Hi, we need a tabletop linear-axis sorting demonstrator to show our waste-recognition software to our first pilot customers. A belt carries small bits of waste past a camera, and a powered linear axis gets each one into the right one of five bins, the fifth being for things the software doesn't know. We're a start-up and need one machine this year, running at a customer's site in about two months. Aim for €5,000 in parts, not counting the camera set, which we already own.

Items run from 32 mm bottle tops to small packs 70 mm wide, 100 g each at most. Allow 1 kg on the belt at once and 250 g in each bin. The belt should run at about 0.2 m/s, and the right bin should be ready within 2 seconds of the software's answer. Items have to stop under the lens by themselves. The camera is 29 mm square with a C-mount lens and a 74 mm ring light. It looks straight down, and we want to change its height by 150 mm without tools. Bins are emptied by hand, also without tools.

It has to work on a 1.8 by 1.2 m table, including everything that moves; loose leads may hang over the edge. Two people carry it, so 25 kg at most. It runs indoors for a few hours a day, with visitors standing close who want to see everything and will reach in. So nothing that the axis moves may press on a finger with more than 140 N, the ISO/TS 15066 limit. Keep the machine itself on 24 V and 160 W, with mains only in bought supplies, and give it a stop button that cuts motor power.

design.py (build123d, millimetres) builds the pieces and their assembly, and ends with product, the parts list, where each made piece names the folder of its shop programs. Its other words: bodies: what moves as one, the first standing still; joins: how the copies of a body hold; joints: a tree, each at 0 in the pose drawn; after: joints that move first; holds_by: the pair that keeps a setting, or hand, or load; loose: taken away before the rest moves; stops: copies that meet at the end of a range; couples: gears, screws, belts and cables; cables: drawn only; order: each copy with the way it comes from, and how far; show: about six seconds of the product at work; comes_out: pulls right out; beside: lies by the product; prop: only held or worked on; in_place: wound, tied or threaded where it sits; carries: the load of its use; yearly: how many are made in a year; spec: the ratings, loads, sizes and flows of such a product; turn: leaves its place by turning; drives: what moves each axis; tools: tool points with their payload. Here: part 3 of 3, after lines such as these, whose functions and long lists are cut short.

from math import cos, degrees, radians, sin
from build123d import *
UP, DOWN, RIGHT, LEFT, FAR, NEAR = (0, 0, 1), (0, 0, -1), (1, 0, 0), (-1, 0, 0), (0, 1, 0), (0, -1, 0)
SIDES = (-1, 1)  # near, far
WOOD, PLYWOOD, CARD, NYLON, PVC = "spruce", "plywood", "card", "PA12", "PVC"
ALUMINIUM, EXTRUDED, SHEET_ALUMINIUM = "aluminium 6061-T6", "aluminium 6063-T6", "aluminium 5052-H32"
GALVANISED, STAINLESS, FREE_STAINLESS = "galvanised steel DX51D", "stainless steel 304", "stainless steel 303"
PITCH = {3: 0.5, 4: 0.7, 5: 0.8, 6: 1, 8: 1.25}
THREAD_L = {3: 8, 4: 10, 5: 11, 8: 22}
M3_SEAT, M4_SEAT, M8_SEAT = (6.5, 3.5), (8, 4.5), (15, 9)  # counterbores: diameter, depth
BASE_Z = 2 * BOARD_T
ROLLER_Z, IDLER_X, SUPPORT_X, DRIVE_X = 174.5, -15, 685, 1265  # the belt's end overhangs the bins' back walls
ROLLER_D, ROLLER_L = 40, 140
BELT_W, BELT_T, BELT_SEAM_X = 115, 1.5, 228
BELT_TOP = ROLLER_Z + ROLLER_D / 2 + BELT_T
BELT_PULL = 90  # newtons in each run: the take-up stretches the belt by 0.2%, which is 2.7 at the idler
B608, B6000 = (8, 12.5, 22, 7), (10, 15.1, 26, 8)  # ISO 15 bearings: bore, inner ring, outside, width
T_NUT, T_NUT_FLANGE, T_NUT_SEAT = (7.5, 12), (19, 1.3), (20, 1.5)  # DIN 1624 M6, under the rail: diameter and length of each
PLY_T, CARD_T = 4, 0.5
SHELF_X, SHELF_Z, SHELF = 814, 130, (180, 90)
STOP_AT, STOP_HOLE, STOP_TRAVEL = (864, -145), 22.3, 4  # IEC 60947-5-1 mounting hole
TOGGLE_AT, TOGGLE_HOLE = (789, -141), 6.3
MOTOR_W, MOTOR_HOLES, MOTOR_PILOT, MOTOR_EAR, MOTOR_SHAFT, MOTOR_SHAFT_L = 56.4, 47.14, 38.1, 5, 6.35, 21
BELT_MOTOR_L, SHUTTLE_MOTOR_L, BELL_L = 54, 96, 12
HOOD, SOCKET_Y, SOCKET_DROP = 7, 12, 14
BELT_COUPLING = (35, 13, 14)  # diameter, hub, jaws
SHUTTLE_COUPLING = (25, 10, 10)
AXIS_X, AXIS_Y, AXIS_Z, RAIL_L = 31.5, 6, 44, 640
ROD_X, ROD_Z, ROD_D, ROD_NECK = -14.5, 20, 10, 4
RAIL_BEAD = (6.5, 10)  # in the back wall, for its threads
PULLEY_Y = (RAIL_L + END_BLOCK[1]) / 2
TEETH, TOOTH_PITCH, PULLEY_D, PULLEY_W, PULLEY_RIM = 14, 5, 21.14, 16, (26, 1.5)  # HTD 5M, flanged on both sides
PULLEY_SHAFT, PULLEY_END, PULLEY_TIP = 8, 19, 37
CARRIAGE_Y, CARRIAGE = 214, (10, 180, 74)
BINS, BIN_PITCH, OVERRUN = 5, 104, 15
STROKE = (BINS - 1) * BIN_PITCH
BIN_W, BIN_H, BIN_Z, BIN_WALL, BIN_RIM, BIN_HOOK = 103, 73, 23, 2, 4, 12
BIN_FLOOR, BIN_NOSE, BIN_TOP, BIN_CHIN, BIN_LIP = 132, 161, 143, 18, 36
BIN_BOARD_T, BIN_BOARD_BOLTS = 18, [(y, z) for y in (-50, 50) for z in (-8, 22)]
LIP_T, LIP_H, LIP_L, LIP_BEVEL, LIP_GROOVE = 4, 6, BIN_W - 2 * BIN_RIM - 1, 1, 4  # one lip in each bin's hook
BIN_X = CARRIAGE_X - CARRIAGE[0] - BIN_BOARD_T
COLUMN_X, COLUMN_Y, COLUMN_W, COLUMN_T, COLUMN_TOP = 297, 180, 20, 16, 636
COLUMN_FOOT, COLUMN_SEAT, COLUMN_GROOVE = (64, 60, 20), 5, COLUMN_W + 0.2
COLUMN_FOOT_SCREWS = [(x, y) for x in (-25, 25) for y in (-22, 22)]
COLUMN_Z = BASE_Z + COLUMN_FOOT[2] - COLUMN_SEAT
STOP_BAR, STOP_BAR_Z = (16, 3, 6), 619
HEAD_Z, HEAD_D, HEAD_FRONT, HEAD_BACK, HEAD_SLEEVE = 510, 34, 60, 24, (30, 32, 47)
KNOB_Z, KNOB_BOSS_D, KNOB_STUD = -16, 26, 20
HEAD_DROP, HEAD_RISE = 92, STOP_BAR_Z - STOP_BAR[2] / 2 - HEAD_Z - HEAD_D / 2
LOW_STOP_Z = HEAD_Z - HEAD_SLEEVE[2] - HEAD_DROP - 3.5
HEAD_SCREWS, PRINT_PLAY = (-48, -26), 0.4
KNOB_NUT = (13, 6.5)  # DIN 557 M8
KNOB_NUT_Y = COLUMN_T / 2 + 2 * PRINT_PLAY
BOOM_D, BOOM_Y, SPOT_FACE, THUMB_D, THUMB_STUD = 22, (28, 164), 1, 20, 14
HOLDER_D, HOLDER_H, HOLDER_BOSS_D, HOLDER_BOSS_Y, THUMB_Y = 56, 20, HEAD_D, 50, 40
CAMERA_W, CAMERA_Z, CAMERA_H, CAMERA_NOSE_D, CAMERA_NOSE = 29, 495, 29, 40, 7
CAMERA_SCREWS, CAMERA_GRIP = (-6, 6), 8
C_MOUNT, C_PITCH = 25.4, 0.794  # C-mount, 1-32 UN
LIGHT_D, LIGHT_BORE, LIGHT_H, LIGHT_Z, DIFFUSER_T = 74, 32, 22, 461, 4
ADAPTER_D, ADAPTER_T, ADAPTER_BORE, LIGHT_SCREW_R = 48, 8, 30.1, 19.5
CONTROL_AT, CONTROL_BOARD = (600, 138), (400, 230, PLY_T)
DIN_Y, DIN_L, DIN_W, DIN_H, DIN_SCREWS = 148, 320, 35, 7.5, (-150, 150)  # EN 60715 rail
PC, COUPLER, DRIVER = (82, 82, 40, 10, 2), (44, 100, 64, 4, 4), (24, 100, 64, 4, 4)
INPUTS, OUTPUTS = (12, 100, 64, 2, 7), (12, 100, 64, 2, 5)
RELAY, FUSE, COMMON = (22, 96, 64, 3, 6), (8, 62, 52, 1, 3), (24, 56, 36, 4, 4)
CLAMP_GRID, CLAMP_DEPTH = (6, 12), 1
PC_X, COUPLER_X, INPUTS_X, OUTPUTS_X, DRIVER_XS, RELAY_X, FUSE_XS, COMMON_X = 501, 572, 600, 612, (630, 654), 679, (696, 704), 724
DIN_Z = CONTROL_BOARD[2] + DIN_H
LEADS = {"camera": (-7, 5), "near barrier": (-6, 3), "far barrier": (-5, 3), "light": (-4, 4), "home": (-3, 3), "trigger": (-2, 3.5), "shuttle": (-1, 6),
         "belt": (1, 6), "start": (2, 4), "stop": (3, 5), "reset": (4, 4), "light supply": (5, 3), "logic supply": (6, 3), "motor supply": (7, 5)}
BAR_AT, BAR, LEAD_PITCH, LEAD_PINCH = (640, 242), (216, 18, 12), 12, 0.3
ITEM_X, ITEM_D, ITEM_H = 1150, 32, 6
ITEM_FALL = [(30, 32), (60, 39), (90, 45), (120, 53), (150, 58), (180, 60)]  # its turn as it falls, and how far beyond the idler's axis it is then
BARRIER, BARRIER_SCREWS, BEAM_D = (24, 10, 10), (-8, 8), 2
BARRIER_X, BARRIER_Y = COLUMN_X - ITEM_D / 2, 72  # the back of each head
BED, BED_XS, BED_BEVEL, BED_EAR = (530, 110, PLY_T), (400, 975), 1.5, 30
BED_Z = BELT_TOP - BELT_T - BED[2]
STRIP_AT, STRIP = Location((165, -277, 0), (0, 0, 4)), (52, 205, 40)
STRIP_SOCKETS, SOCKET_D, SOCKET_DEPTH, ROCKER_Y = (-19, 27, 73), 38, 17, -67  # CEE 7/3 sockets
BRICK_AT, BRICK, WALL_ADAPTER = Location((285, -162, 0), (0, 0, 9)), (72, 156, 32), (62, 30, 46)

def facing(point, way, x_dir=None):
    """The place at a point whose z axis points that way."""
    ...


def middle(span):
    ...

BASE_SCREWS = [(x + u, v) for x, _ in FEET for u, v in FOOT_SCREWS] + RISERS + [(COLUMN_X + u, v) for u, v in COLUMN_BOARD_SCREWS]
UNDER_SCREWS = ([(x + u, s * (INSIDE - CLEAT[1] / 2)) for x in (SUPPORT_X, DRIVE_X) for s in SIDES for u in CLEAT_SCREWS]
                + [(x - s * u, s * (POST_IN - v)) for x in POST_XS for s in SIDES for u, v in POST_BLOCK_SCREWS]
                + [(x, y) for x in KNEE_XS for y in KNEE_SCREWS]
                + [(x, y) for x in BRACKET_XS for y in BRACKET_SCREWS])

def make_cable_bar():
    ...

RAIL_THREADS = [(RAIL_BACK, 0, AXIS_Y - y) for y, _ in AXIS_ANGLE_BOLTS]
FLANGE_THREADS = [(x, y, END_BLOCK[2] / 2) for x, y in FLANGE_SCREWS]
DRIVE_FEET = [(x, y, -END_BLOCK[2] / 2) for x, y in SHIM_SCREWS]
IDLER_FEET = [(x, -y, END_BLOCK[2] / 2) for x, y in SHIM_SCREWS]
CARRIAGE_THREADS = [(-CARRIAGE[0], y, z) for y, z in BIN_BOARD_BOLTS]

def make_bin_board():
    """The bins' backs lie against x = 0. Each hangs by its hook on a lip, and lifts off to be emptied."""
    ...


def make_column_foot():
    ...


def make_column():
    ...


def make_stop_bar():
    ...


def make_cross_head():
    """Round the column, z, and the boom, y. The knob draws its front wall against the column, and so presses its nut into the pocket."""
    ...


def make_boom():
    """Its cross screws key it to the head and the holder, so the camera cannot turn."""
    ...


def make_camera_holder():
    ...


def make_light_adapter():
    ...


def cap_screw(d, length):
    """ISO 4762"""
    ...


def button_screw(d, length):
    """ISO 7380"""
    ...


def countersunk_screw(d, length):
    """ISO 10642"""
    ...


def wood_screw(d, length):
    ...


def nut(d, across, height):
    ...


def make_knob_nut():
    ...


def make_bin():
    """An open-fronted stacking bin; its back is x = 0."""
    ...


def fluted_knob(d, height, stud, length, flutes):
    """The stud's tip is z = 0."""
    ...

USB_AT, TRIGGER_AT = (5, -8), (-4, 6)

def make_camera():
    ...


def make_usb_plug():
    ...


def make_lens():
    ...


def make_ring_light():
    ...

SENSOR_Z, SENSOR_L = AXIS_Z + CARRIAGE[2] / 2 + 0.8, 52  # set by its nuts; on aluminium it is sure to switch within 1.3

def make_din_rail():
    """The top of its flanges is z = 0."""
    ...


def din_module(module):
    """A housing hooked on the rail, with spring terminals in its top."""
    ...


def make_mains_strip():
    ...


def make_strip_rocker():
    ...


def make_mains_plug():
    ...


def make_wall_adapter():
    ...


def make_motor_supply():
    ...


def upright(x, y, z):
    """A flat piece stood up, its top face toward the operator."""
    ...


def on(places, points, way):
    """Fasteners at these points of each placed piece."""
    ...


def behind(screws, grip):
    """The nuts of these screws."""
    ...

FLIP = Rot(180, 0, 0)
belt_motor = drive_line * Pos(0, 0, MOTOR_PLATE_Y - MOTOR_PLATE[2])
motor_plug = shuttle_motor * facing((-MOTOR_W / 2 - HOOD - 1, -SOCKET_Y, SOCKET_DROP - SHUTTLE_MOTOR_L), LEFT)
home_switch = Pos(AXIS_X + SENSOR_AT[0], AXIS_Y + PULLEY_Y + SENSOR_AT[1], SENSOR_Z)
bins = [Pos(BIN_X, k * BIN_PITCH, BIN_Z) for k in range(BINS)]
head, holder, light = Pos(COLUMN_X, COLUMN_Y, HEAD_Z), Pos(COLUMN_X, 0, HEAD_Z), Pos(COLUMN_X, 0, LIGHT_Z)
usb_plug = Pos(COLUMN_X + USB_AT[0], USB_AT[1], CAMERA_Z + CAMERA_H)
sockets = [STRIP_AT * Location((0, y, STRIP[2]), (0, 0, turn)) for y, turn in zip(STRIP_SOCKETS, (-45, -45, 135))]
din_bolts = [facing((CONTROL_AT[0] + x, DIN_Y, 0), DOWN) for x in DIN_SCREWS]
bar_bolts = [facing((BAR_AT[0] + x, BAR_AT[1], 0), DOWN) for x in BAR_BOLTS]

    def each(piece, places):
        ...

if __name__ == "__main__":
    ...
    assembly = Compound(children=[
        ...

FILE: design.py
        Pos(BIN_X, STROKE / 2, BIN_Z) * make_bin_board(),  # Bin board-1
        *each(countersunk_screw(5, 25), [facing((BIN_X, CARRIAGE_Y + y, AXIS_Z + z), LEFT) for y, z in BIN_BOARD_BOLTS]),  # Board screw
        *each(make_bin(), bins),  # Bin

        Pos(COLUMN_X, COLUMN_Y, BASE_Z) * make_column_foot(),  # Column foot-1
        *each(wood_screw(4, 40), [Pos(COLUMN_X + x, COLUMN_Y + y, BASE_Z + COLUMN_FOOT[2]) for x, y in COLUMN_FOOT_SCREWS]),  # Foot screw
        Pos(COLUMN_X, COLUMN_Y, COLUMN_Z) * make_column(),  # Column-1
        Pos(COLUMN_X, COLUMN_Y, BASE_Z + M8_SEAT[1]) * FLIP * cap_screw(8, 25),  # Column screw-1
        Pos(COLUMN_X, COLUMN_Y - (COLUMN_T + STOP_BAR[1]) / 2, STOP_BAR_Z) * make_stop_bar(),  # Stop bar-1
        upright(COLUMN_X, COLUMN_Y - COLUMN_T / 2 - STOP_BAR[1], STOP_BAR_Z) * button_screw(3, 10),  # Stop bar screw-1
        facing((COLUMN_X, COLUMN_Y + COLUMN_T / 2, LOW_STOP_Z), FAR) * cap_screw(4, 8),  # Low stop-1
        head * make_cross_head(),  # Cross head-1
        head * facing((0, KNOB_NUT_Y, KNOB_Z), FAR, RIGHT) * make_knob_nut(),  # Knob nut-1
        head * facing((0, COLUMN_T / 2, KNOB_Z), FAR) * fluted_knob(44, 18, 8, KNOB_STUD, 24),  # Knob-1
        facing((COLUMN_X, BOOM_Y[0], HEAD_Z), FAR, UP) * make_boom(),  # Boom-1
        *each(button_screw(4, 12), on([head], [(SPOT_FACE - HEAD_D / 2, y, 0) for y in HEAD_SCREWS], LEFT)),  # Boom screw
        holder * make_camera_holder(),  # Camera holder-1
        holder * Pos(0, THUMB_Y, HOLDER_BOSS_D / 2 - SPOT_FACE - THUMB_STUD) * fluted_knob(THUMB_D, 9, 5, THUMB_STUD, 12),  # Thumb screw-1
        Pos(COLUMN_X, 0, CAMERA_Z) * make_camera(),  # Camera-1
        *each(cap_screw(3, 12), on([holder], [(CAMERA_W / 2 + CAMERA_GRIP, y, 0) for y in CAMERA_SCREWS], RIGHT)),  # Camera screw
        usb_plug * make_usb_plug(),  # USB plug-1
        Pos(COLUMN_X, 0, CAMERA_Z - CAMERA_NOSE) * make_lens(),  # Lens-1
        light * make_light_adapter(),  # Light adapter-1
        light * make_ring_light(),  # Ring light-1
        *each(button_screw(3, 16), on([light], [(0, s * LIGHT_SCREW_R, ADAPTER_T) for s in SIDES], UP)),  # Light screw

        Pos(CONTROL_AT[0], DIN_Y, DIN_Z) * make_din_rail(),  # DIN rail-1
        *each(countersunk_screw(4, 10), din_bolts),  # DIN bolt
        *each(nut(4, 7, 3.2), behind(din_bolts, CONTROL_BOARD[2] + 1)),  # DIN nut
        Pos(*BAR_AT, CONTROL_BOARD[2]) * make_cable_bar(),  # Cable bar-1
        *each(countersunk_screw(4, 20), bar_bolts),  # Bar bolt
        *each(nut(4, 7, 3.2), behind(bar_bolts, CONTROL_BOARD[2] + BAR[2])),  # Bar nut
        Pos(PC_X, DIN_Y, DIN_Z) * din_module(PC),  # Controller-1
        Pos(COUPLER_X, DIN_Y, DIN_Z) * din_module(COUPLER),  # Bus coupler-1
        *each(din_module(DRIVER), [Pos(x, DIN_Y, DIN_Z) for x in DRIVER_XS]),  # Stepper driver
        Pos(INPUTS_X, DIN_Y, DIN_Z) * din_module(INPUTS),  # Input terminal-1
        Pos(OUTPUTS_X, DIN_Y, DIN_Z) * din_module(OUTPUTS),  # Output terminal-1
        Pos(RELAY_X, DIN_Y, DIN_Z) * din_module(RELAY),  # Safety relay-1
        *each(din_module(FUSE), [Pos(x, DIN_Y, DIN_Z) for x in FUSE_XS]),  # Fuse terminal
        Pos(COMMON_X, DIN_Y, DIN_Z) * din_module(COMMON),  # Supply terminal-1
        STRIP_AT * make_mains_strip(),  # Mains strip-1
        STRIP_AT * Pos(0, ROCKER_Y, STRIP[2]) * make_strip_rocker(),  # Strip rocker-1
        sockets[0] * make_mains_plug(),  # Mains plug-1
        *each(make_wall_adapter(), sockets[1:]),  # Wall adapter
        BRICK_AT * make_motor_supply(),  # Motor supply-1
    ])


# ---------------------------------------------------------------- The product

def names(piece, first, last=None):
    """names("Bin", 5): Bin-1 to Bin-5; names("Bin", 2, 3): Bin-2 and Bin-3."""
    return [f"{piece}-{k}" for k in (range(first, last + 1) if last else range(1, first + 1))]


def made(material, finish, *pieces):
    return {name: {"folder": name.lower().replace(" ", "_"), "material": material, "finish": finish} for name in pieces}


def standard(size, *pieces):
    return {name: {"bought": size, **({"finish": "zinc steel"} if size.startswith(("ISO7380", "ISO10642")) else {})} for name in pieces}


def unit(what, finish, material, grams, *threads):
    return {"bought": what, "finish": finish, "material": material, "grams": grams, "threads": list(threads)}


def thread(male, d, start, end, pitch=None):
    return {"male": male, "d": d, "pitch": pitch or PITCH[d], "from": start, "to": end}


def threads(size, points, way, depth):
    """Tapped holes in the face that looks that way."""
    return [thread(False, size, point, tuple(Vector(point) - Vector(way) * depth)) for point in points]


def hub_thread(size, bore):
    return thread(False, 4, (size[0] / 2, 0, -size[1] / 2), (bore / 2, 0, -size[1] / 2))


def put(copies, way=None, travel=60):
    return {"put": [copies] if isinstance(copies, str) else copies, **({"from": way, "travel": travel} if way else {})}


def group(name, way, travel, *steps):
    """Built aside, then put on."""
    return [{"group": name, "steps": list(steps)}, put("@" + name, way, travel)]


def bearing(k):
    return [f"Inner ring-{k}", f"Outer ring-{k}"]


def arm_steps(k, out, inside):
    """Arm k with its gussets and axle holder."""
    nuts = names("Slot nut", 4 * k - 3, 4 * k)
    return [
        *group(f"arm {k}", out, 60,
               put(f"Arm-{k}"),
               put([nuts[0], nuts[2]], LEFT, 140),
               put(names("Slot nut", 7 + 2 * k, 8 + 2 * k), RIGHT, 70),
               *group(f"take-up {k}", UP, 60,
                      put(f"Axle holder-{k}"),
                      put([nuts[1], nuts[3]], out),
                      put(f"Gusset-{2 * k - 1}", LEFT), put(f"Gusset screw-{2 * k - 1}", LEFT),
                      put(f"Gusset-{2 * k}", RIGHT), put(f"Gusset screw-{2 * k}", RIGHT)),
               put(names("Take-up screw", 2 * k - 1, 2 * k), UP),
               put(f"Arm angle-{k}", inside),
               put(names("Arm screw", 2 * k - 1, 2 * k), inside)),
        put(names("Arm bolt", 2 * k - 1, 2 * k), UP, 120)]


def roller_steps(k):
    """Free roller k, lowered between its holders with a spacer at each end."""
    return [
        *group(f"roller {k}", UP, 70,
               put(f"Roller tube-{k}"),
               put(f"Roller cap-{2 * k - 1}", NEAR), put(f"Roller cap-{2 * k}", FAR),
               put(bearing(2 * k - 1), NEAR), put(f"Bearing spacer-{k}", FAR, 160), put(bearing(2 * k), FAR)),
        put(names("Axle spacer", 2 * k - 1, 2 * k), UP)]


def side_plate_steps(k, plate, block, out, inside, *rings):
    """Side plate k with its block, screwed to its cleat."""
    return [
        *group(f"side plate {k}", out, 60, put(block), *([put(list(rings), inside)] if rings else []), put(plate, inside), put(names("Block screw", 4 * k - 3, 4 * k), inside)),
        put(names("Plate screw", 3 * k - 2, 3 * k), out)]

def cable(d, finish, *points):
    """Each point is (x, y, z) on the frame, or (body, point) or (body, point, direction)."""
    return {"d": d, "finish": finish, "through": [list(p) if isinstance(p[0], str) else ["frame", p] for p in points]}


def riding(*points):
    return [("camera head", point) for point in points]


def spot(place, x, y, z):
    return tuple((place * Pos(x, y, z)).position)


def terminal(x, module, column, row, way=DOWN):
    """The floor of a clamp of the module at x, counted from the left and from the front."""
    _, _, height, columns, rows = module
    return ("frame", (x + (column - (columns + 1) / 2) * CLAMP_GRID[0], DIN_Y + (row - (rows + 1) / 2) * CLAMP_GRID[1], DIN_Z + height - CLAMP_DEPTH), way)


def jumper(d, finish, start, end, rise):
    """A wire that arches from one module's terminal to another's."""
    a, b = terminal(*start, UP), terminal(*end)
    return cable(d, finish, a, (middle((a[1][0], b[1][0])), middle((a[1][1], b[1][1])), max(a[1][2], b[1][2]) + rise), b)


def lead(name, finish, end, *points):
    """A lead by these points to its own lane behind the controls, then under the clamp bar and up to a terminal."""
    (notch, d), last = LEADS[name], terminal(*end)
    x, y, z, (end_x, end_y, end_z) = BAR_AT[0] + notch * LEAD_PITCH, BAR_AT[1], CONTROL_BOARD[2] + (d - LEAD_PINCH) / 2, last[1]
    lane = (x + (35 if notch > 0 else -35), y + 90 - 7 * abs(notch), d / 2)
    return cable(d, finish, *points, lane, ("frame", (x, y + 14, z), NEAR), ("frame", (x, y - 10, z), NEAR), (x, y - 30, 26),
                 (end_x, y - 35, end_z), (end_x, middle((y - 35, end_y)), end_z + 18), last)


def round_board(name):
    """From under the frame, past the end of the control board."""
    notch, d = LEADS[name]
    return [(CONTROL_AT[0] + CONTROL_BOARD[0] / 2 + 68 - 8 * notch, y, d / 2) for y in (30, 130, 250)]


def carry(x):
    """The belt runs until the item is at x."""
    return {"belt": degrees((ITEM_X - x) / ((ROLLER_D + BELT_T) / 2)), "item.slide": ITEM_X - x}


def fall(turn, beyond):
    """The item has turned so far in its fall, with its middle so far beyond the idler's axis."""
    swing = (BELT_TOP - BIN_Z - BIN_WALL) / 2 * sin(radians(turn))
    return {"item.slide": ITEM_X - IDLER_X + beyond - swing, "item.turn": turn}


BLACK, WHITE, ORANGE, BLUE = "black rubber", "white plastic", "#f2a650 plastic", "#3f7fc4 plastic"
BELT_STEPPER = "stepper motor NEMA 23, 54 long, 1.26 N m, 2.8 A, 24 V"
SHUTTLE_STEPPER = "stepper motor NEMA 23, 96 long, 2 N m, 4.2 A, 24 V, M12 sockets"
LARGE_COUPLING, SMALL_COUPLING = "jaw coupling D35 L40, bores 10 and 6.35", "jaw coupling D25 L30, bores 8 and 6.35"
LINEAR_AXIS = "toothed-belt linear axis of drylin ZLW-1040 type, long carriage, 460 stroke, 70 mm a turn, assembled and tensioned"
STOP_BUTTON = "emergency stop button 22 mm, latching, 2 NC, 24 V 3 A"
MAINS_STRIP = "three-way mains socket strip with switch, 230 V 16 A"
BELT_MOTOR = ["Motor front-1", "Belt stator-1", "Motor back-1", "Belt rotor-1"]
BELT_JAWS = ["Roller coupling hub-1", "Belt spider-1", "Belt motor hub-1"]
SHUTTLE_JAWS = ["Pulley coupling hub-1", "Shuttle spider-1", "Shuttle motor hub-1"]
AXIS_PARTS = ["Axis rail-1", "Drive block-1", "Idler block-1", "Drive pulley-1", "Idler pulley-1", "Toothed belt-1", "Carriage plate-1", *names("Slide block", 4)]
MODULES = ["Controller-1", "Bus coupler-1", "Input terminal-1", "Output terminal-1", *names("Stepper driver", 2), "Safety relay-1", *names("Fuse terminal", 2), "Supply terminal-1"]
FEED = TEETH * TOOTH_PITCH  # of the shuttle, in one turn of its motor

product = {
    "name": "Tabletop linear-axis sorting demonstrator",
    "yearly": 1,
    "pieces": {
        **made(WOOD, "#857a62 paint", "Near rail", "Far rail"),
        **made(WOOD, "#17457a paint", "Rib", "Sole", "Post block"),
        **made(WOOD, "#35667f paint", "Front foot", "Rear foot", "Column board"),
        **made(WOOD, "#2f7fae paint", "Axis pad"),
        **made(WOOD, "#b5cc12 paint", "Rear post"),
        "Front post": {"folder": "rear_post", "material": WOOD, "finish": "#b5cc12 paint"},
        "Plain post": {"folder": "rear_post", "material": WOOD, "finish": "pine"},  # its coat is clear
        **made(PVC, "black plastic", "Black strip"),
        **made(WOOD, "pine", "Cleat", "Riser", "Guide packer", "Near short guide", "Near long guide", "Far guide", "Bin board", "Cable bar"),
        **made(PLYWOOD, "plywood", "Control board", "Side panel", "Tall panel", "Shelf", "Axle block", "Bearing block", "Idler shim", "Drive shim", "Sensor tab",
               "Camera bed", "Infeed bed", "Infeed guide"),
        **made(CARD, "#f04a38 paint", "Red sign"),
        **made(CARD, "white paint", "White sign"),
        **made(GALVANISED, "zinc steel", "Arm angle", "Motor angle", "Support plate", "Near drive plate", "Far drive plate"),
        **made(PLYWOOD, "black paint", "Shelf knee", "Bed bracket"),
        **made(SHEET_ALUMINIUM, "aluminium", "Motor plate", "Axis angle"),
        **made(STAINLESS, "stainless steel", "Cable tab"),
        **made(EXTRUDED, "aluminium", "Arm", "Axle holder"),
        **made(ALUMINIUM, "aluminium", "Roller tube", "Bearing spacer", "Axle spacer", "Column foot", "Stop bar"),
        **made(ALUMINIUM, "#223a86 anodised", "Roller cap", "Drive hub"),
        **made(ALUMINIUM, "#2a2f3d anodised", "Motor flange"),
        **made(ALUMINIUM, "#1b2022 anodised", "Column", "Boom", "Light adapter"),
        **made(FREE_STAINLESS, "stainless steel", "Drive shaft", "Shaft collar"),
        **made(NYLON, "#1d2624 plastic", "Cross head", "Camera holder", "Post cap"),

        **standard("WOOD 4x35", "Sole screw", "Riser screw", "Post screw"),
        **standard("WOOD 4x40", "Base screw", "Foot screw"),
        **standard("WOOD 4x45", "Cleat screw"),
        **standard("WOOD 3x35", "Rib screw"),
        **standard("WOOD 3x25", "Infeed screw"),
        **standard("WOOD 3x20", "Guide screw", "Panel screw"),
        **standard("WOOD 3x16", "Pad screw", "Bed screw"),
        **standard("TAPPING 4.2x19", "Angle screw", "Plate screw", "Shelf screw"),
        **standard("TAPPING 3.5x13", "Block screw"),
        **standard("ISO10642 M4x20", "Bar bolt"),
        **standard("ISO10642 M4x12", "Shim screw"),
        **standard("ISO10642 M4x10", "DIN bolt"),
        **standard("ISO10642 M5x25", "Board screw"),
        **standard("ISO7380 M8x16", "Take-up screw", "Gusset screw", "Arm screw"),
        **standard("ISO7380 M6x20", "Arm bolt"),
        **standard("ISO7380 M5x16", "Plate bolt"),
        **standard("ISO7380 M4x12", "Boom screw"),
        **standard("ISO7380 M3x20", "Barrier screw"),
        **standard("ISO7380 M3x16", "Light screw"),
        **standard("ISO7380 M3x10", "Tab screw", "Stop bar screw"),
        **standard("ISO7380 M3x6", "Cable tab screw"),
        **standard("ISO4762 M8x25", "Column screw"),
        **standard("ISO4762 M4x25", "Flange screw"),
        **standard("ISO4762 M4x16", "Motor bolt"),
        **standard("ISO4762 M4x12", "Motor screw"),
        **standard("ISO4762 M4x8", "Axis screw", "Low stop"),
        **standard("ISO4762 M3x12", "Camera screw"),
        **standard("ISO4026 M4x6", "Set screw"),
        **standard("ISO4032 M3", "Barrier nut"),
        **standard("ISO4032 M4", "Bar nut", "DIN nut"),
        **standard("ISO10511 M4", "Motor nut"),
        **standard("ISO10511 M5", "Plate nut"),
        **standard("ISO4032 M8", "Axle nut"),
        **standard("ISO4035 M6x0.75", "Toggle nut"),
        **standard("ISO4035 M12x1", "Switch nut"),
        **standard("ISO7089 M8", "Axle washer"),
        **standard("ROD M8x300", "Idler axle"),
        **standard("ROD M8x220", "Support axle"),
        **standard("BEARING 608", "Inner ring", "Outer ring"),
        **standard("BEARING 6000", "Drive inner ring", "Drive outer ring"),
        **standard("FOOT 10x7", "Buffer"),

        "Gusset": unit("cast corner bracket 45 x 45 for slot 10", "#b3b0a4 paint", "aluminium A380", 50),
        "Slot nut": unit("slot nut M8 for slot 10", "zinc steel", "mild steel S235", 20, thread(False, 8, (0, 0, -1), (0, 0, -11))),
        "T-nut": unit("pronged T-nut DIN 1624 M6 x 12", "zinc steel", "steel DC01", 4, thread(False, 6, (0, 0, -T_NUT_FLANGE[1]), (0, 0, T_NUT[1] - T_NUT_FLANGE[1]))),
        "Knob nut": unit("square nut DIN 557 M8", "zinc steel", "mild steel S235", 6, thread(False, 8, (0, 0, 0), (0, 0, KNOB_NUT[1]))),
        "Conveyor belt": unit("conveyor belt 115 x 1.5, 2685 long, 4 N/mm at 1% stretch, fabric back, with a flush pinned lacing", "#2c2f36 plastic", "rubber", 520),
        "Axis rail": unit(LINEAR_AXIS, "aluminium", EXTRUDED, 1240, *threads(4, RAIL_THREADS, RIGHT, RAIL_BEAD[0])),
        "Drive block": unit(LINEAR_AXIS, "#2a2f3d plastic", "PA6-GF30", 210, *threads(4, FLANGE_THREADS, UP, THREAD_L[4]), *threads(4, DRIVE_FEET, DOWN, THREAD_L[4])),
        "Idler block": unit(LINEAR_AXIS, "#2a2f3d plastic", "PA6-GF30", 220, *threads(4, IDLER_FEET, UP, THREAD_L[4])),
        "Drive pulley": unit(LINEAR_AXIS, "aluminium", ALUMINIUM, 35),
        "Idler pulley": unit(LINEAR_AXIS, "aluminium", ALUMINIUM, 28),
        "Toothed belt": unit(LINEAR_AXIS, BLACK, "rubber", 85),
        "Carriage plate": unit(LINEAR_AXIS, "aluminium", ALUMINIUM, 350, *threads(5, CARRIAGE_THREADS, LEFT, CARRIAGE[0])),
        "Slide block": unit(LINEAR_AXIS, "aluminium", ALUMINIUM, 26),
        "Bin": unit("open-fronted stacking bin 175 x 103 x 73", "#0870d8 plastic", "PP", 90),
        "Crown cap": {**unit("crown cap 26", "brass", "steel DC01", 2), "prop": True},
        "Motor front": unit(BELT_STEPPER, "aluminium", "aluminium A380", 80),
        "Belt stator": unit(BELT_STEPPER, "black paint", "electrical steel M400-50A", 350),
        "Motor back": unit(BELT_STEPPER, "aluminium", "aluminium A380", 70),
        "Belt rotor": unit(BELT_STEPPER, "steel", "steel C45", 200),
        "Shuttle motor": unit(SHUTTLE_STEPPER, "#1c1e22 paint", "aluminium A380", 850,
                              thread(True, 12, (-MOTOR_W / 2 - HOOD, -SOCKET_Y, SOCKET_DROP - SHUTTLE_MOTOR_L), (-MOTOR_W / 2 - HOOD - 9, -SOCKET_Y, SOCKET_DROP - SHUTTLE_MOTOR_L), 1)),
        "Shuttle rotor": unit(SHUTTLE_STEPPER, "steel", "steel C45", 330),
        "Roller coupling hub": unit(LARGE_COUPLING, "black paint", ALUMINIUM, 38, hub_thread(BELT_COUPLING, B6000[0])),
        "Belt motor hub": unit(LARGE_COUPLING, "black paint", ALUMINIUM, 40, hub_thread(BELT_COUPLING, MOTOR_SHAFT)),
        "Belt spider": unit(LARGE_COUPLING, "black plastic", "TPU", 7),
        "Pulley coupling hub": unit(SMALL_COUPLING, "aluminium", ALUMINIUM, 14, hub_thread(SHUTTLE_COUPLING, PULLEY_SHAFT)),
        "Shuttle motor hub": unit(SMALL_COUPLING, "aluminium", ALUMINIUM, 15, hub_thread(SHUTTLE_COUPLING, MOTOR_SHAFT)),
        "Shuttle spider": unit(SMALL_COUPLING, "red plastic", "TPU", 3),
        "Knob": unit("fluted knob screw 44, M8 x 20", "black plastic", "PA6", 35, thread(True, 8, (0, 0, 0), (0, 0, KNOB_STUD))),
        "Thumb screw": unit("fluted thumb screw 20, M5 x 14", "black plastic", "PA6", 6, thread(True, 5, (0, 0, 0), (0, 0, THUMB_STUD))),
        "Camera": unit("USB 3 colour camera 29 x 29, 2/3 inch sensor, C-mount, 24 V trigger input, 5 V 3 W", "aluminium", ALUMINIUM, 65,
                       thread(False, C_MOUNT, (0, 0, -CAMERA_NOSE), (0, 0, 6 - CAMERA_NOSE), C_PITCH),
                       *[thread(False, 3, (CAMERA_W / 2, y, HEAD_Z - CAMERA_Z), (CAMERA_W / 2 - 5.5, y, HEAD_Z - CAMERA_Z)) for y in CAMERA_SCREWS]),
        "Lens": unit("C-mount lens 8 mm f/1.4", "black paint", ALUMINIUM, 60, thread(True, C_MOUNT, (0, 0, 0), (0, 0, 4), C_PITCH)),
        "Ring light": unit("LED ring light 74 mm, 24 V 4 W", "#e9e9e6 paint", ALUMINIUM, 130,
                           *[thread(False, 3, (0, s * LIGHT_SCREW_R, 0), (0, s * LIGHT_SCREW_R, -10)) for s in SIDES]),
        "USB plug": unit("USB 3 Micro-B plug of the camera's lead", "black plastic", "PVC", 8),
        "Motor plug": unit("M12 plug of the motor lead, 5 poles, 5 A", "#2b2b2b plastic", "PA6", 20, thread(False, 12, (0, 0, 0), (0, 0, 8), 1)),
        "Home switch": unit("inductive proximity sensor M12 x 1, 4 mm, 24 V", "nickel", "brass C360", 25, thread(True, 12, (0, 0, 6), (0, 0, SENSOR_L - 6), 1)),
        "Light barrier": unit("through-beam photoelectric sensor head, 2 mm beam, 24 V", "black plastic", "ABS", 6),
        "Stop housing": unit(STOP_BUTTON, "#f0cf16 plastic", "PA6", 22, thread(True, 22, (0, 0, 0), (0, 0, -14), 1)),
        "Stop cap": unit(STOP_BUTTON, "#f0402e plastic", "PA6", 12),
        "Stop nut": unit("panel nut M22 x 1", "black plastic", "PA6", 2, thread(False, 22, (0, 0, 0), (0, 0, 6), 1)),
        "Toggle switch": unit("momentary toggle switch (on)-off-(on), two poles, sprung to the middle, bush M6 x 0.75, 24 V 3 A", "nickel", "brass C360", 6, thread(True, 6, (0, 0, -PLY_T), (0, 0, 5), 0.75)),
        "DIN rail": unit("mounting rail EN 60715 35 x 7.5, 320 long", "zinc steel", GALVANISED, 110),
        "Controller": unit("compact industrial PC with EtherCAT and USB 3, 24 V 14 W, rail clip", "#55585c paint", ALUMINIUM, 450),
        "Bus coupler": unit("EtherCAT coupler, 24 V, rail clip", "#d9d9d4 plastic", "PC", 105),
        "Stepper driver": unit("EtherCAT stepper driver terminal, 24 V 5 A, rail clip", "#d9d9d4 plastic", "PC", 90),
        "Input terminal": unit("EtherCAT terminal, 4 three-wire inputs, each with 24 V and 0 V clamps, rail clip", "#d9d9d4 plastic", "PC", 55),
        "Output terminal": unit("EtherCAT terminal, 4 outputs 24 V 0.5 A, each with a 0 V clamp, rail clip", "#d9d9d4 plastic", "PC", 55),
        "Safety relay": unit("two-channel safety relay with monitored reset, 24 V 8 A, rail clip", "#f0cf16 plastic", "PA6", 160),
        "Fuse terminal": unit("fuse terminal 5 x 20 with its link (T1.25 A logic, T5 A motors), rail clip", "#3a3a3a plastic", "PA6", 18),
        "Supply terminal": unit("distribution terminal block, 24 A, rail clip", "#3f6fb4 plastic", "PA6", 35),
        "Mains strip": unit(MAINS_STRIP, "#f4efe4 plastic", "PP V0", 220),
        "Strip rocker": unit(MAINS_STRIP, "#f0402e plastic", "PC V0", 5),
        "Mains plug": unit("CEE 7/7 plug of the supply's mains lead", "black plastic", "PVC", 35),
        "Wall adapter": unit("plug-in power supply 230 V to 24 V 1.5 A, double insulated", "#1a1c22 plastic", "PC-ABS V0", 110),
        "Motor supply": unit("desktop power supply 230 V to 24 V 6.7 A, fused, double insulated", "#25252e plastic", "PC-ABS V0", 560),
    },
    "bodies": {
        "frame": ["Near rail-1"],
        "drive roller": ["Roller tube-3", *names("Drive hub", 2), "Drive shaft-1", *names("Drive inner ring", 2), "Shaft collar-1", *BELT_JAWS, "Belt rotor-1", *names("Set screw", 5)],
        "idler roller": ["Roller tube-1", *names("Roller cap", 2), *names("Outer ring", 2)],
        "support roller": ["Roller tube-2", *names("Roller cap", 3, 4), *names("Outer ring", 3, 4)],
        "carriage": ["Carriage plate-1", *names("Slide block", 4), "Bin board-1", *names("Board screw", 4), *names("Bin", BINS)],
        "drive pulley": ["Drive pulley-1", *SHUTTLE_JAWS, "Shuttle rotor-1", *names("Set screw", 6, 7)],
        "idler pulley": ["Idler pulley-1"],
        "camera head": ["Cross head-1", "Boom-1", *names("Boom screw", 2), "Camera holder-1", "Thumb screw-1", "Camera-1", *names("Camera screw", 2), "USB plug-1", "Lens-1",
                        "Light adapter-1", "Ring light-1", *names("Light screw", 2), "Set screw-8", "Knob nut-1"],
        "knob": ["Knob-1"],
        "item": ["Crown cap-1"],
        "stop cap": ["Stop cap-1"],
    },
    # Set screws, and the screws of the rail and the motor flange, also get threadlocker
    # The axle nuts are tightened to 2.5 N m only, with threadlocker, so that the bearing spacers keep their length
    "joins": [
        *[[f"Roller cap-{k}", f"Roller tube-{(k + 1) // 2}", "press"] for k in (1, 2, 3, 4)],
        *[[f"Outer ring-{k}", f"Roller cap-{k}", "press"] for k in (1, 2, 3, 4)],
        *[[hub, "Roller tube-3", "press"] for hub in names("Drive hub", 2)],
        *[[inner, "Drive shaft-1", "glue"] for inner in names("Drive inner ring", 2)],
        *[[f"Drive outer ring-{k}", f"Bearing block-{k}", "glue"] for k in (1, 2)],
        *[[buffer, "Drive block-1", "glue"] for buffer in names("Buffer", 2)],
        *[[buffer, "Idler block-1", "glue"] for buffer in names("Buffer", 3, 4)],
        *[[f"Post cap-{k}", f"Front post-{k}", "glue"] for k in (1, 2)],
        *[[t_nut, "Near rail-1", "press"] for t_nut in names("T-nut", 2)],
        *[[t_nut, "Far rail-1", "press"] for t_nut in names("T-nut", 3, 4)],
        *[[each_bin, "Bin board-1", "rests"] for each_bin in names("Bin", BINS)],
        *[[piece, "Near rail-1", "glue"] for piece in ("Rib-1", "Side panel-1", "Tall panel-1")],
        ["Rib-2", "Far rail-1", "glue"],
        ["Near short guide-1", "Front post-1", "glue"],
        ["Black strip-1", "Far guide-1", "glue"],
        ["Guide packer-1", "Tall panel-1", "glue"],
        ["Red sign-1", "Side panel-1", "glue"],
        ["White sign-1", "Tall panel-1", "glue"],
        # The rocker is clipped in by its maker; plugs are held by the springs of their sockets, and pull out by hand
        ["Strip rocker-1", "Mains strip-1", "press"],
        ["USB plug-1", "Camera-1", "press"],
        *[[plug, "Mains strip-1", "press"] for plug in ("Mains plug-1", *names("Wall adapter", 2))],
        *[[module, "DIN rail-1", "clamp"] for module in MODULES],
    ],
    "joints": [
        {"name": "belt", "type": "hinge", "on": "frame", "moves": "drive roller", "at": [DRIVE_X, 0, ROLLER_Z], "axis": NEAR},
        {"name": "idler", "type": "hinge", "on": "frame", "moves": "idler roller", "at": [IDLER_X, 0, ROLLER_Z], "axis": NEAR},
        {"name": "support", "type": "hinge", "on": "frame", "moves": "support roller", "at": [SUPPORT_X, 0, ROLLER_Z], "axis": NEAR},
        {"name": "shuttle", "type": "slide", "on": "frame", "moves": "carriage", "at": [AXIS_X + ROD_X, CARRIAGE_Y, AXIS_Z + ROD_Z], "axis": NEAR, "range": [-OVERRUN, STROKE + OVERRUN]},
        {"name": "drive pulley", "type": "hinge", "on": "frame", "moves": "drive pulley", "at": [AXIS_X, AXIS_Y + PULLEY_Y, AXIS_Z], "axis": UP},
        {"name": "idler pulley", "type": "hinge", "on": "frame", "moves": "idler pulley", "at": [AXIS_X, AXIS_Y - PULLEY_Y, AXIS_Z], "axis": UP},
        {"name": "camera height", "type": "slide", "on": "frame", "moves": "camera head", "at": [COLUMN_X, COLUMN_Y, HEAD_Z], "axis": UP, "range": [-HEAD_DROP, HEAD_RISE],
         "after": {"knob": 180}, "holds_by": ["Knob-1", "Column-1"]},
        {"name": "knob", "type": "screw", "on": "camera head", "moves": "knob", "at": [COLUMN_X, COLUMN_Y + HEAD_BACK, HEAD_Z + KNOB_Z], "axis": FAR, "pitch": PITCH[8],
         "range": [0, 360 * KNOB_STUD / PITCH[8]], "comes_out": True},
        {"name": "stop button", "type": "slide", "on": "frame", "moves": "stop cap", "at": [*STOP_AT, SHELF_Z + 12], "axis": DOWN, "range": [0, STOP_TRAVEL],
         "holds_by": ["Stop cap-1", "Stop housing-1"]},
        {"name": "item", "type": "turn-slide", "on": "frame", "moves": "item", "at": [ITEM_X, 0, middle((BELT_TOP + ITEM_H, BIN_Z + BIN_WALL))], "axis": LEFT, "about": NEAR,
         "range": {"slide": [0, ITEM_X + 230], "turn": [0, 180]}, "after": {"item.slide": ITEM_X + 230}, "loose": True, "holds_by": "load"},
    ],
    "stops": [
        {"joint": "shuttle", "at": -OVERRUN, "between": ["Slide block-4", "Buffer-2"]},
        {"joint": "shuttle", "at": STROKE + OVERRUN, "between": ["Slide block-2", "Buffer-3"]},
        {"joint": "camera height", "at": HEAD_RISE, "between": ["Cross head-1", "Stop bar-1"]},
        {"joint": "camera height", "at": -HEAD_DROP, "between": ["Cross head-1", "Low stop-1"]},
    ],
    "couples": [
        {"follows": "idler", "drive": "belt", "between": ["Roller tube-1", "Roller tube-3"], "belt": "Conveyor belt-1"},
        {"follows": "support", "drive": "belt", "between": ["Roller tube-2", "Roller tube-3"], "belt": "Conveyor belt-1"},
        # It is the pulley that drives the carriage, through the belt's clamped ends
        {"follows": "drive pulley", "drive": "shuttle", "ratio": 360 / FEED, "between": ["Drive pulley-1", "Carriage plate-1"], "belt": "Toothed belt-1"},
        {"follows": "idler pulley", "drive": "drive pulley", "between": ["Idler pulley-1", "Drive pulley-1"], "belt": "Toothed belt-1"},
    ],
    "drives": [
        {"joint": "belt", "by": ["Belt stator-1", "Belt rotor-1"], "rated": 1.0, "peak": 1.26, "speed": 550, "brake": False},
        # The ratings are the motor's at 4.2 A. The bins run unguarded, so its driver is set to 2.5 A: enough for full bins and the
        # axis's own drag, and it still stalls under the 140 N that ISO/TS 15066 allows on a finger.
        {"joint": "shuttle", "by": ["Shuttle motor-1", "Shuttle rotor-1"], "rated": 108, "peak": 180, "speed": 400, "brake": False},
    ],
    "tools": [{"on": "Bin-3", "at": [BIN_X - BIN_FLOOR / 2, STROKE / 2, BIN_Z + BIN_WALL], "payload_kg": 0.25 * BINS}],
    "carries": [{"on": names("Bin", BINS), "newtons": 2.5 * BINS}, {"on": ["Camera bed-1", "Infeed bed-1"], "newtons": 10}],
    # Supply rails
    #   230 V, 16 A: wall lead and switched strip, to the desktop supply and two adapters. All are double insulated; no mains reaches the frame.
    #   24 V motors, 6.7 A: desktop supply, supply terminal, fuse 2 (T5 A), safety relay, both stepper drivers. They draw 3.7 A at most.
    #   24 V logic, 1.5 A: adapter 1, supply terminal, fuse 1 (T1.25 A), relay coil, bus coupler with its terminals and sensors, controller. They draw 1 A.
    #   24 V light, 1.5 A: adapter 2, supply terminal, ring light.
    #   5 V, 0.9 A: the controller's USB 3 port, to the camera.
    # Loads and signals
    #   Shuttle motor, up to 4.2 A a phase: driver 1, orange lead 4 x 0.75. Belt motor, 2.8 A a phase: driver 2, black lead 4 x 0.5.
    #   Both count their steps, and have neither brake nor encoder lead.
    #   The front row of the input and the output terminal takes 24 V and 0 V from the coupler. Each input has three clamps: signal, 24 V and 0 V.
    #   Input 1: home switch. 2: barrier's receiver. 3: the relay's report; its 24 V and 0 V clamps also feed the barrier's emitter. 4: start.
    #   Output 1 and its 0 V clamp: the camera's trigger. The controller fires it once the barrier has halted the belt, and every 50 of travel for
    #   items too flat for the beam, which lies 3.5 above the belt. The camera sees 210 along the belt and 280 across.
    #   Stop button: two break contacts to the safety relay, which cuts the motors' rail.
    #   The toggle springs back to its middle: a push one way resets the relay, and only a push the other way then homes and starts the machine.
    #   A lead is drawn to the first of its clamps, and its other cores take those next to it
    "cables": [
        # mains: the desktop supply's lead, and the strip's, which runs on to a wall socket
        cable(7, WHITE, ("frame", spot(STRIP_AT, 12, -STRIP[1] / 2, 12), NEAR), (192, -435, 4), (230, -490, 4), (285, -555, 4), (310, -610, 4), (322, -685, 4)),
        cable(6, BLACK, ("frame", spot(sockets[0], 0, 0, 34), UP), (174, -320, 98), (188, -355, 70), (202, -400, 35), (228, -485, 20), (255, -585, 14), (295, -638, 12), (370, -635, 4),
              (410, -580, 4), (385, -475, 4), (335, -415, 4), (265, -385, 4), (188, -425, 13), (163, -480, 4), (170, -545, 4), (210, -600, 4), (265, -622, 4), (315, -620, 12),
              (365, -600, 12), (402, -550, 12), (403, -480, 12), (368, -410, 4), (330, -350, 6), ("frame", spot(BRICK_AT, 0, -BRICK[1] / 2 - 46, BRICK[2] / 2), FAR)),
        # 24 V for motors, logic and light, under the frame
        lead("motor supply", BLACK, (COMMON_X, COMMON, 4, 4), ("frame", spot(BRICK_AT, 0, BRICK[1] / 2 + 14, BRICK[2] / 2), FAR), (290, -54, 12), (345, -60, 4), (430, -58, 3),
             (540, -60, 3), (590, -112, 3), (660, -155, 3), (730, -135, 3), (768, -60, 9), *round_board("motor supply")),
        lead("logic supply", BLACK, (COMMON_X, COMMON, 3, 4), ("frame", spot(sockets[1], -8, 0, WALL_ADAPTER[2]), UP), (178, -252, 114), (212, -255, 70), (222, -220, 4),
             (212, -100, 2), (240, -58, 2), (300, -54, 2), (430, -40, 2), (740, -24, 2), *round_board("logic supply")),
        lead("light supply", BLACK, (COMMON_X, COMMON, 2, 4), ("frame", spot(sockets[2], -8, 0, WALL_ADAPTER[2]), UP), (180, -196, 110), (196, -165, 60), (196, -115, 4),
             (224, -56, 2), (300, -49, 2), (430, -46, 2), (750, -34, 2), *round_board("light supply")),
        # ring light: along the boom, and down behind the column
        lead("light", WHITE, (COMMON_X, COMMON, 1, 4), ("camera head", (COLUMN_X - 20, 22, LIGHT_Z), UP),
             *riding((277, 25, 475), (278, 42, 490), (280, 82, 503), (282, 99, 518), (297, 106, 526), (313, 114, 518), (321, 148, 504), (321, 184, 482), (316, 205, 435)),
             (322, 216, 300), (342, 236, 120), (400, 290, 12), (470, 304, 3)),
        # camera: USB and trigger
        lead("camera", BLACK, (PC_X, PC, 7, 2), ("camera head", spot(usb_plug, 0, 0, 38), UP), *riding((300, 35, 598), (279, 80, 538), (266, 123, 478)),
             (232, 230, 347), (185, 338, 230), (140, 490, 78), (108, 565, 6), (68, 535, 3), (72, 400, 3), (110, 290, 3), (250, 250, 3), (420, 272, 3)),
        lead("trigger", BLACK, (OUTPUTS_X, OUTPUTS, 1, 5), ("camera head", (COLUMN_X + TRIGGER_AT[0], TRIGGER_AT[1], CAMERA_Z + CAMERA_H - 4), UP),
             *riding((292, 4, 572), (290, 18, 589), (286, 34, 574), (281, 44, 551), (273, 64, 538), (270, 92, 518), (275, 143, 462), (279, 180, 392)),
             (287, 201, 335), (333, 205, 247), (382, 230, 191), (447, 260, 109), (510, 285, 25)),
        # motors
        lead("shuttle", ORANGE, (DRIVER_XS[0], DRIVER, 2, 4), ("frame", spot(motor_plug, 0, 0, 45), LEFT), (-92, 352, 192), (-72, 315, 188), (5, 268, 158), (120, 265, 90),
             (265, 272, 30), (445, 305, 12), (528, 380, 4), (528, 495, 4), (440, 530, 20), (345, 490, 20), (310, 415, 12), (345, 350, 12), (430, 360, 4), (464, 450, 4),
             (422, 529, 4), (344, 552, 4), (275, 523, 4), (234, 462, 4), (245, 391, 4), (330, 325, 24), (480, 322, 22)),
        lead("belt", BLACK, (DRIVER_XS[1], DRIVER, 2, 4), ("frame", spot(belt_motor, -MOTOR_W / 2 - 6, 0, BELL_L / 2 - BELT_MOTOR_L), DOWN), (1245, -206, 113), (1191, -195, 82),
             (1134, -188, 45), (1060, -156, 22), (1010, -90, 8), (910, -35, 4), *round_board("belt")),
        # home switch and light barrier; the barrier's leads go down between the rails
        lead("home", BLACK, (INPUTS_X, INPUTS, 2, 7), ("frame", spot(home_switch, 0, 0, SENSOR_L), UP), (34, 296, 148), (80, 290, 115), (140, 282, 70), (270, 290, 4), (450, 316, 2)),
        *[lead(name, BLACK, (INPUTS_X, INPUTS, 1, row), ("frame", (BARRIER_X + BARRIER[0] / 2, s * (BARRIER_Y - BARRIER[1] / 2), BED_Z + BED[2] + BARRIER[2] / 2), RIGHT),
               (312, s * 69, 188), (320, s * 70, 148), (332, s * 45, 106), (352, s * 10, 78), (368 - 5 * s, s * 5, 28), (376 - 5 * s, 45, 3), (378 - 5 * s, 140, 2),
               (384 - 5 * s, 250, 2), (440, 290 + 4 * s, 2))
          for s, name, row in zip(SIDES, ("near barrier", "far barrier"), (4, 7))],
        # stop button, and the toggle's two poles
        lead("stop", BLACK, (RELAY_X, RELAY, 1, 6), ("frame", (*STOP_AT, SHELF_Z - 34), DOWN), (858, -135, 50), (852, -85, 10), *round_board("stop")),
        lead("reset", BLACK, (RELAY_X, RELAY, 3, 6), ("frame", (TOGGLE_AT[0] - 3, TOGGLE_AT[1], SHELF_Z - PLY_T - 14), DOWN), (790, -140, 65), (818, -115, 30), (834, -60, 4),
             *round_board("reset")),
        lead("start", WHITE, (INPUTS_X, INPUTS, 2, 4), ("frame", (TOGGLE_AT[0] + 3, TOGGLE_AT[1], SHELF_Z - PLY_T - 14), DOWN), (800, -146, 70), (828, -135, 22), (862, -70, 3),
             *round_board("start")),
        # on the rail: the motors' plus through fuse and relay to the drivers, and their return
        jumper(2.5, BLUE, (COMMON_X, COMMON, 4, 3), (FUSE_XS[1], FUSE, 1, 3), 12),
        jumper(2.5, BLUE, (FUSE_XS[1], FUSE, 1, 1), (RELAY_X, RELAY, 2, 2), 12),
        jumper(2.5, BLUE, (RELAY_X, RELAY, 2, 4), (DRIVER_XS[1], DRIVER, 2, 3), 18),
        jumper(2.5, BLUE, (RELAY_X, RELAY, 2, 5), (DRIVER_XS[0], DRIVER, 2, 3), 24),
        jumper(2.5, BLUE, (COMMON_X, COMMON, 4, 1), (DRIVER_XS[1], DRIVER, 4, 1), 26),
        jumper(2.5, BLUE, (DRIVER_XS[1], DRIVER, 2, 1), (DRIVER_XS[0], DRIVER, 2, 1), 12),
        # the logic's plus through its fuse to relay coil, coupler and controller; two cores each to inputs and outputs
        jumper(2, BLUE, (COMMON_X, COMMON, 3, 3), (FUSE_XS[0], FUSE, 1, 3), 16),
        jumper(2, BLUE, (FUSE_XS[0], FUSE, 1, 1), (RELAY_X, RELAY, 3, 3), 12),
        jumper(2, BLUE, (FUSE_XS[0], FUSE, 1, 2), (COUPLER_X, COUPLER, 4, 4), 34),
        jumper(3, BLUE, (COUPLER_X, COUPLER, 4, 2), (INPUTS_X, INPUTS, 1, 1), 10),
        jumper(3, BLUE, (COUPLER_X, COUPLER, 3, 3), (OUTPUTS_X, OUTPUTS, 1, 1), 28),
        cable(3, BLUE, terminal(COUPLER_X, COUPLER, 3, 4, UP), (576, 176, 176), (550, 174, 222), (520, 173, 206), (536, 172, 155), terminal(PC_X, PC, 10, 2)),
        # their return, the relay's report, and EtherCAT
        jumper(2, BLUE, (COMMON_X, COMMON, 3, 1), (RELAY_X, RELAY, 3, 1), 12),
        jumper(2, BLUE, (RELAY_X, RELAY, 2, 1), (COUPLER_X, COUPLER, 4, 1), 20),
        jumper(2, BLUE, (COUPLER_X, COUPLER, 2, 1), (PC_X, PC, 10, 1), 14),
        jumper(3, BLUE, (RELAY_X, RELAY, 1, 1), (INPUTS_X, INPUTS, 1, 2), 16),
        jumper(5, "grey plastic", (COUPLER_X, COUPLER, 1, 2), (PC_X, PC, 8, 1), 24),
    ],
    "order": [
        # frame
        *group("base", None, 0, put(["Near rail-1", "Far rail-1"]), put(names("T-nut", 4), DOWN), put(names("Rib", 2), UP), put(names("Rib screw", 10), DOWN),
               put([*names("Cleat", 4), *names("Post block", 4), *names("Shelf knee", 2), *names("Bed bracket", 4)], UP),
               put(names("Cleat screw", len(UNDER_SCREWS)), DOWN),
               *group("front foot", DOWN, 60, put("Sole-1"), put("Front foot-1", UP), put(names("Sole screw", 3), UP)),
               *group("rear foot", DOWN, 60, put("Sole-2"), put("Rear foot-1", UP), put(names("Sole screw", 4, 6), UP)),
               *group("column board", DOWN, 60, put("Sole-3"), put("Column board-1", UP), put(names("Sole screw", 7, 9), UP)),
               *group("control board", DOWN, 60, put("Control board-1"), put(names("Riser", 2), UP), put(names("Riser screw", 4), DOWN),
                      put("DIN rail-1", UP), put([*names("DIN bolt", 2), *names("Bar bolt", 3)], DOWN), put(names("DIN nut", 2), UP)),
               put(names("Base screw", len(BASE_SCREWS)), UP)),
        # linear axis
        *group("linear axis", UP, 100,
               put(AXIS_PARTS), put(names("Buffer", 4), LEFT),
               put(["Idler shim-1", "Drive shim-1"], DOWN), put(names("Shim screw", 4), DOWN), put("Axis pad-1", UP, 90), put(names("Pad screw", 2), DOWN),
               put(SHUTTLE_JAWS, UP), put("Set screw-6", RIGHT),
               put("Motor flange-1", UP), put(names("Flange screw", 4), UP),
               *group("home switch", UP, 60, put("Sensor tab-1"), put("Home switch-1", UP), put("Switch nut-1", UP), put("Switch nut-2", DOWN)),
               put(names("Tab screw", 2), UP),
               put("Cable tab-1", LEFT), put(names("Cable tab screw", 2), LEFT),
               put(["Shuttle motor-1", "Shuttle rotor-1"], UP), put(names("Motor screw", 4), UP, 110), put("Set screw-7", RIGHT), put("Motor plug-1", LEFT),
               put("Axis angle-1", RIGHT), put(names("Axis screw", 2), RIGHT, 70)),
        put(names("Angle screw", 2), UP),
        put("Bin board-1", LEFT), put(names("Board screw", 4), LEFT),
        # arms and motor angle
        *arm_steps(1, NEAR, FAR), *arm_steps(2, FAR, NEAR),
        put("Motor angle-1", UP), put(names("Angle screw", 3, 4), UP, 100),
        # rollers and belt drive
        *roller_steps(1), put("Idler axle-1", NEAR, 300), put("Axle nut-1", NEAR), put("Axle nut-2", FAR),

        *side_plate_steps(1, "Support plate-1", "Axle block-1", NEAR, FAR), *side_plate_steps(2, "Support plate-2", "Axle block-2", FAR, NEAR),
        *roller_steps(2), put("Support axle-1", NEAR, 230),
        put("Axle washer-1", NEAR), put("Axle nut-3", NEAR), put("Axle washer-2", FAR), put("Axle nut-4", FAR),
        *side_plate_steps(3, "Near drive plate-1", "Bearing block-1", NEAR, FAR, "Drive inner ring-1", "Drive outer ring-1"),
        *group("drive roller", FAR, 60, put("Roller tube-3"), put("Drive hub-1", NEAR), put("Drive hub-2", FAR), put("Drive shaft-1", NEAR, 190), put(names("Set screw", 2), UP)),
        *side_plate_steps(4, "Far drive plate-1", "Bearing block-2", FAR, NEAR, "Drive inner ring-2", "Drive outer ring-2"),
        put("Shaft collar-1", NEAR), put(BELT_JAWS, NEAR),
        *group("belt motor", NEAR, 60, put("Motor plate-1"), put(BELT_MOTOR, NEAR), put(names("Motor bolt", 4), NEAR, 70), put(names("Motor nut", 4), FAR)),
        put(names("Plate bolt", 4), NEAR), put(names("Plate nut", 4), FAR, 12), put(names("Set screw", 3, 5), UP),
        *group("camera bed", UP, 60, put("Camera bed-1"), put(names("Light barrier", 2), UP), put(names("Barrier screw", 4), UP), put(names("Barrier nut", 4), DOWN)),
        put("Infeed bed-1", UP), put(names("Bed screw", 8), UP),
        {"put": ["Conveyor belt-1"], "in_place": "threaded"},  # and closed by its lacing pin
        # posts and guides
        *group("far guide", FAR, 60,
               put("Far guide-1"), put("Infeed guide-2", DOWN), put(names("Infeed screw", 3, 4), DOWN), put(["Front post-2", "Plain post-1"], FAR),
               put([*names("Guide screw", 3, 4), *names("Guide screw", 7, 8)], NEAR), put("Black strip-1", NEAR)),
        *group("near short guide", NEAR, 60,
               put("Front post-1"), put("Near short guide-1", FAR), put(names("Guide screw", 2), FAR)),
        *group("near long guide", NEAR, 60,
               put("Near long guide-1"), put("Infeed guide-1", DOWN), put(names("Infeed screw", 2), DOWN),
               put(["Rear post-1", "Guide packer-1"], NEAR), put([*names("Guide screw", 5, 6), *names("Guide screw", 9, 10)], FAR)),
        put([*names("Post screw", 2), *names("Post screw", 5, 6)], NEAR), put([*names("Post screw", 3, 4), *names("Post screw", 7, 8)], FAR),
        put(names("Post cap", 2), UP),
        # panels and switches
        put(["Side panel-1", "Tall panel-1"], NEAR), put(names("Panel screw", 6), NEAR), put(["Red sign-1", "White sign-1"], NEAR),
        *group("shelf", UP, 60, put("Shelf-1"), put(["Stop housing-1", "Stop cap-1"], UP), put("Stop nut-1", DOWN), put("Toggle switch-1", DOWN), put("Toggle nut-1", UP)),
        put(names("Shelf screw", 2), UP),
        # camera stand
        *group("stand", UP, 60, put("Column foot-1"), put("Column-1", UP), put("Column screw-1", DOWN), put("Low stop-1", FAR)),
        put(names("Foot screw", 4), UP),
        *group("cross head", UP, 190, put("Cross head-1"), {"put": ["Knob nut-1"], "path": [[0, -COLUMN_T / 2 - 2, 0], [0, 0, -60]]}),
        put("Knob-1", FAR), put("Stop bar-1", NEAR), put("Stop bar screw-1", NEAR), put("Boom-1", NEAR), put(names("Boom screw", 2), LEFT),
        *group("camera", NEAR, 60,
               put("Camera holder-1"), put("Camera-1", DOWN), put(names("Camera screw", 2), RIGHT), put("Lens-1", DOWN),
               *group("light", DOWN, 60, put("Ring light-1"), put("Light adapter-1", UP), put(names("Light screw", 2), UP)),
               put("Set screw-8", RIGHT), put("USB plug-1", UP)),
        put("Thumb screw-1", UP),
        # controls and supply; each module also clips on and off from above
        *[put(module, RIGHT, 320) for module in MODULES],
        put("Cable bar-1", UP), put(names("Bar nut", 3), UP),
        put("Motor supply-1", NEAR), put(["Mains strip-1", "Strip rocker-1"], UP), put(["Mains plug-1", *names("Wall adapter", 2)], UP),
        # each bin is hooked on, and comes off again the same way
        {"put": names("Bin", BINS), "path": [[0, 0, LIP_H + 1], [-80, 0, 0]]},
        put("Crown cap-1", UP),
    ],
    "show": [
        {"move": {**carry(BARRIER_X + ITEM_D / 2), "shuttle": STROKE}, "seconds": 4.3, "steady": True},  # the light barrier halts it under the lens; the bin for unknown items waits
        {"move": {"shuttle": BIN_PITCH}, "seconds": 1.2},  # it is metal
        {"move": carry(IDLER_X - 5), "seconds": 1.6, "steady": True},
        *[{"move": fall(*point), "seconds": 0.05, "steady": True} for point in ITEM_FALL],
    ],
    "beside": ["Mains strip-1", "Motor supply-1"],
    "spec": {
        "grams": 17000,
        "volts": 24,
        "watts": 160,
        # the belt's pull on its end rollers, and a knock on its motor
        "loads": [{"on": "Roller tube-1", "newtons": 2 * BELT_PULL, "way": RIGHT}, {"on": "Roller tube-3", "newtons": 2 * BELT_PULL, "way": LEFT},
                  {"on": "Belt stator-1", "newtons": 50, "way": NEAR}],
        "mates": [["Motor plate-1", "NEMA 23"], ["Motor flange-1", "NEMA 23"]],
    },
}
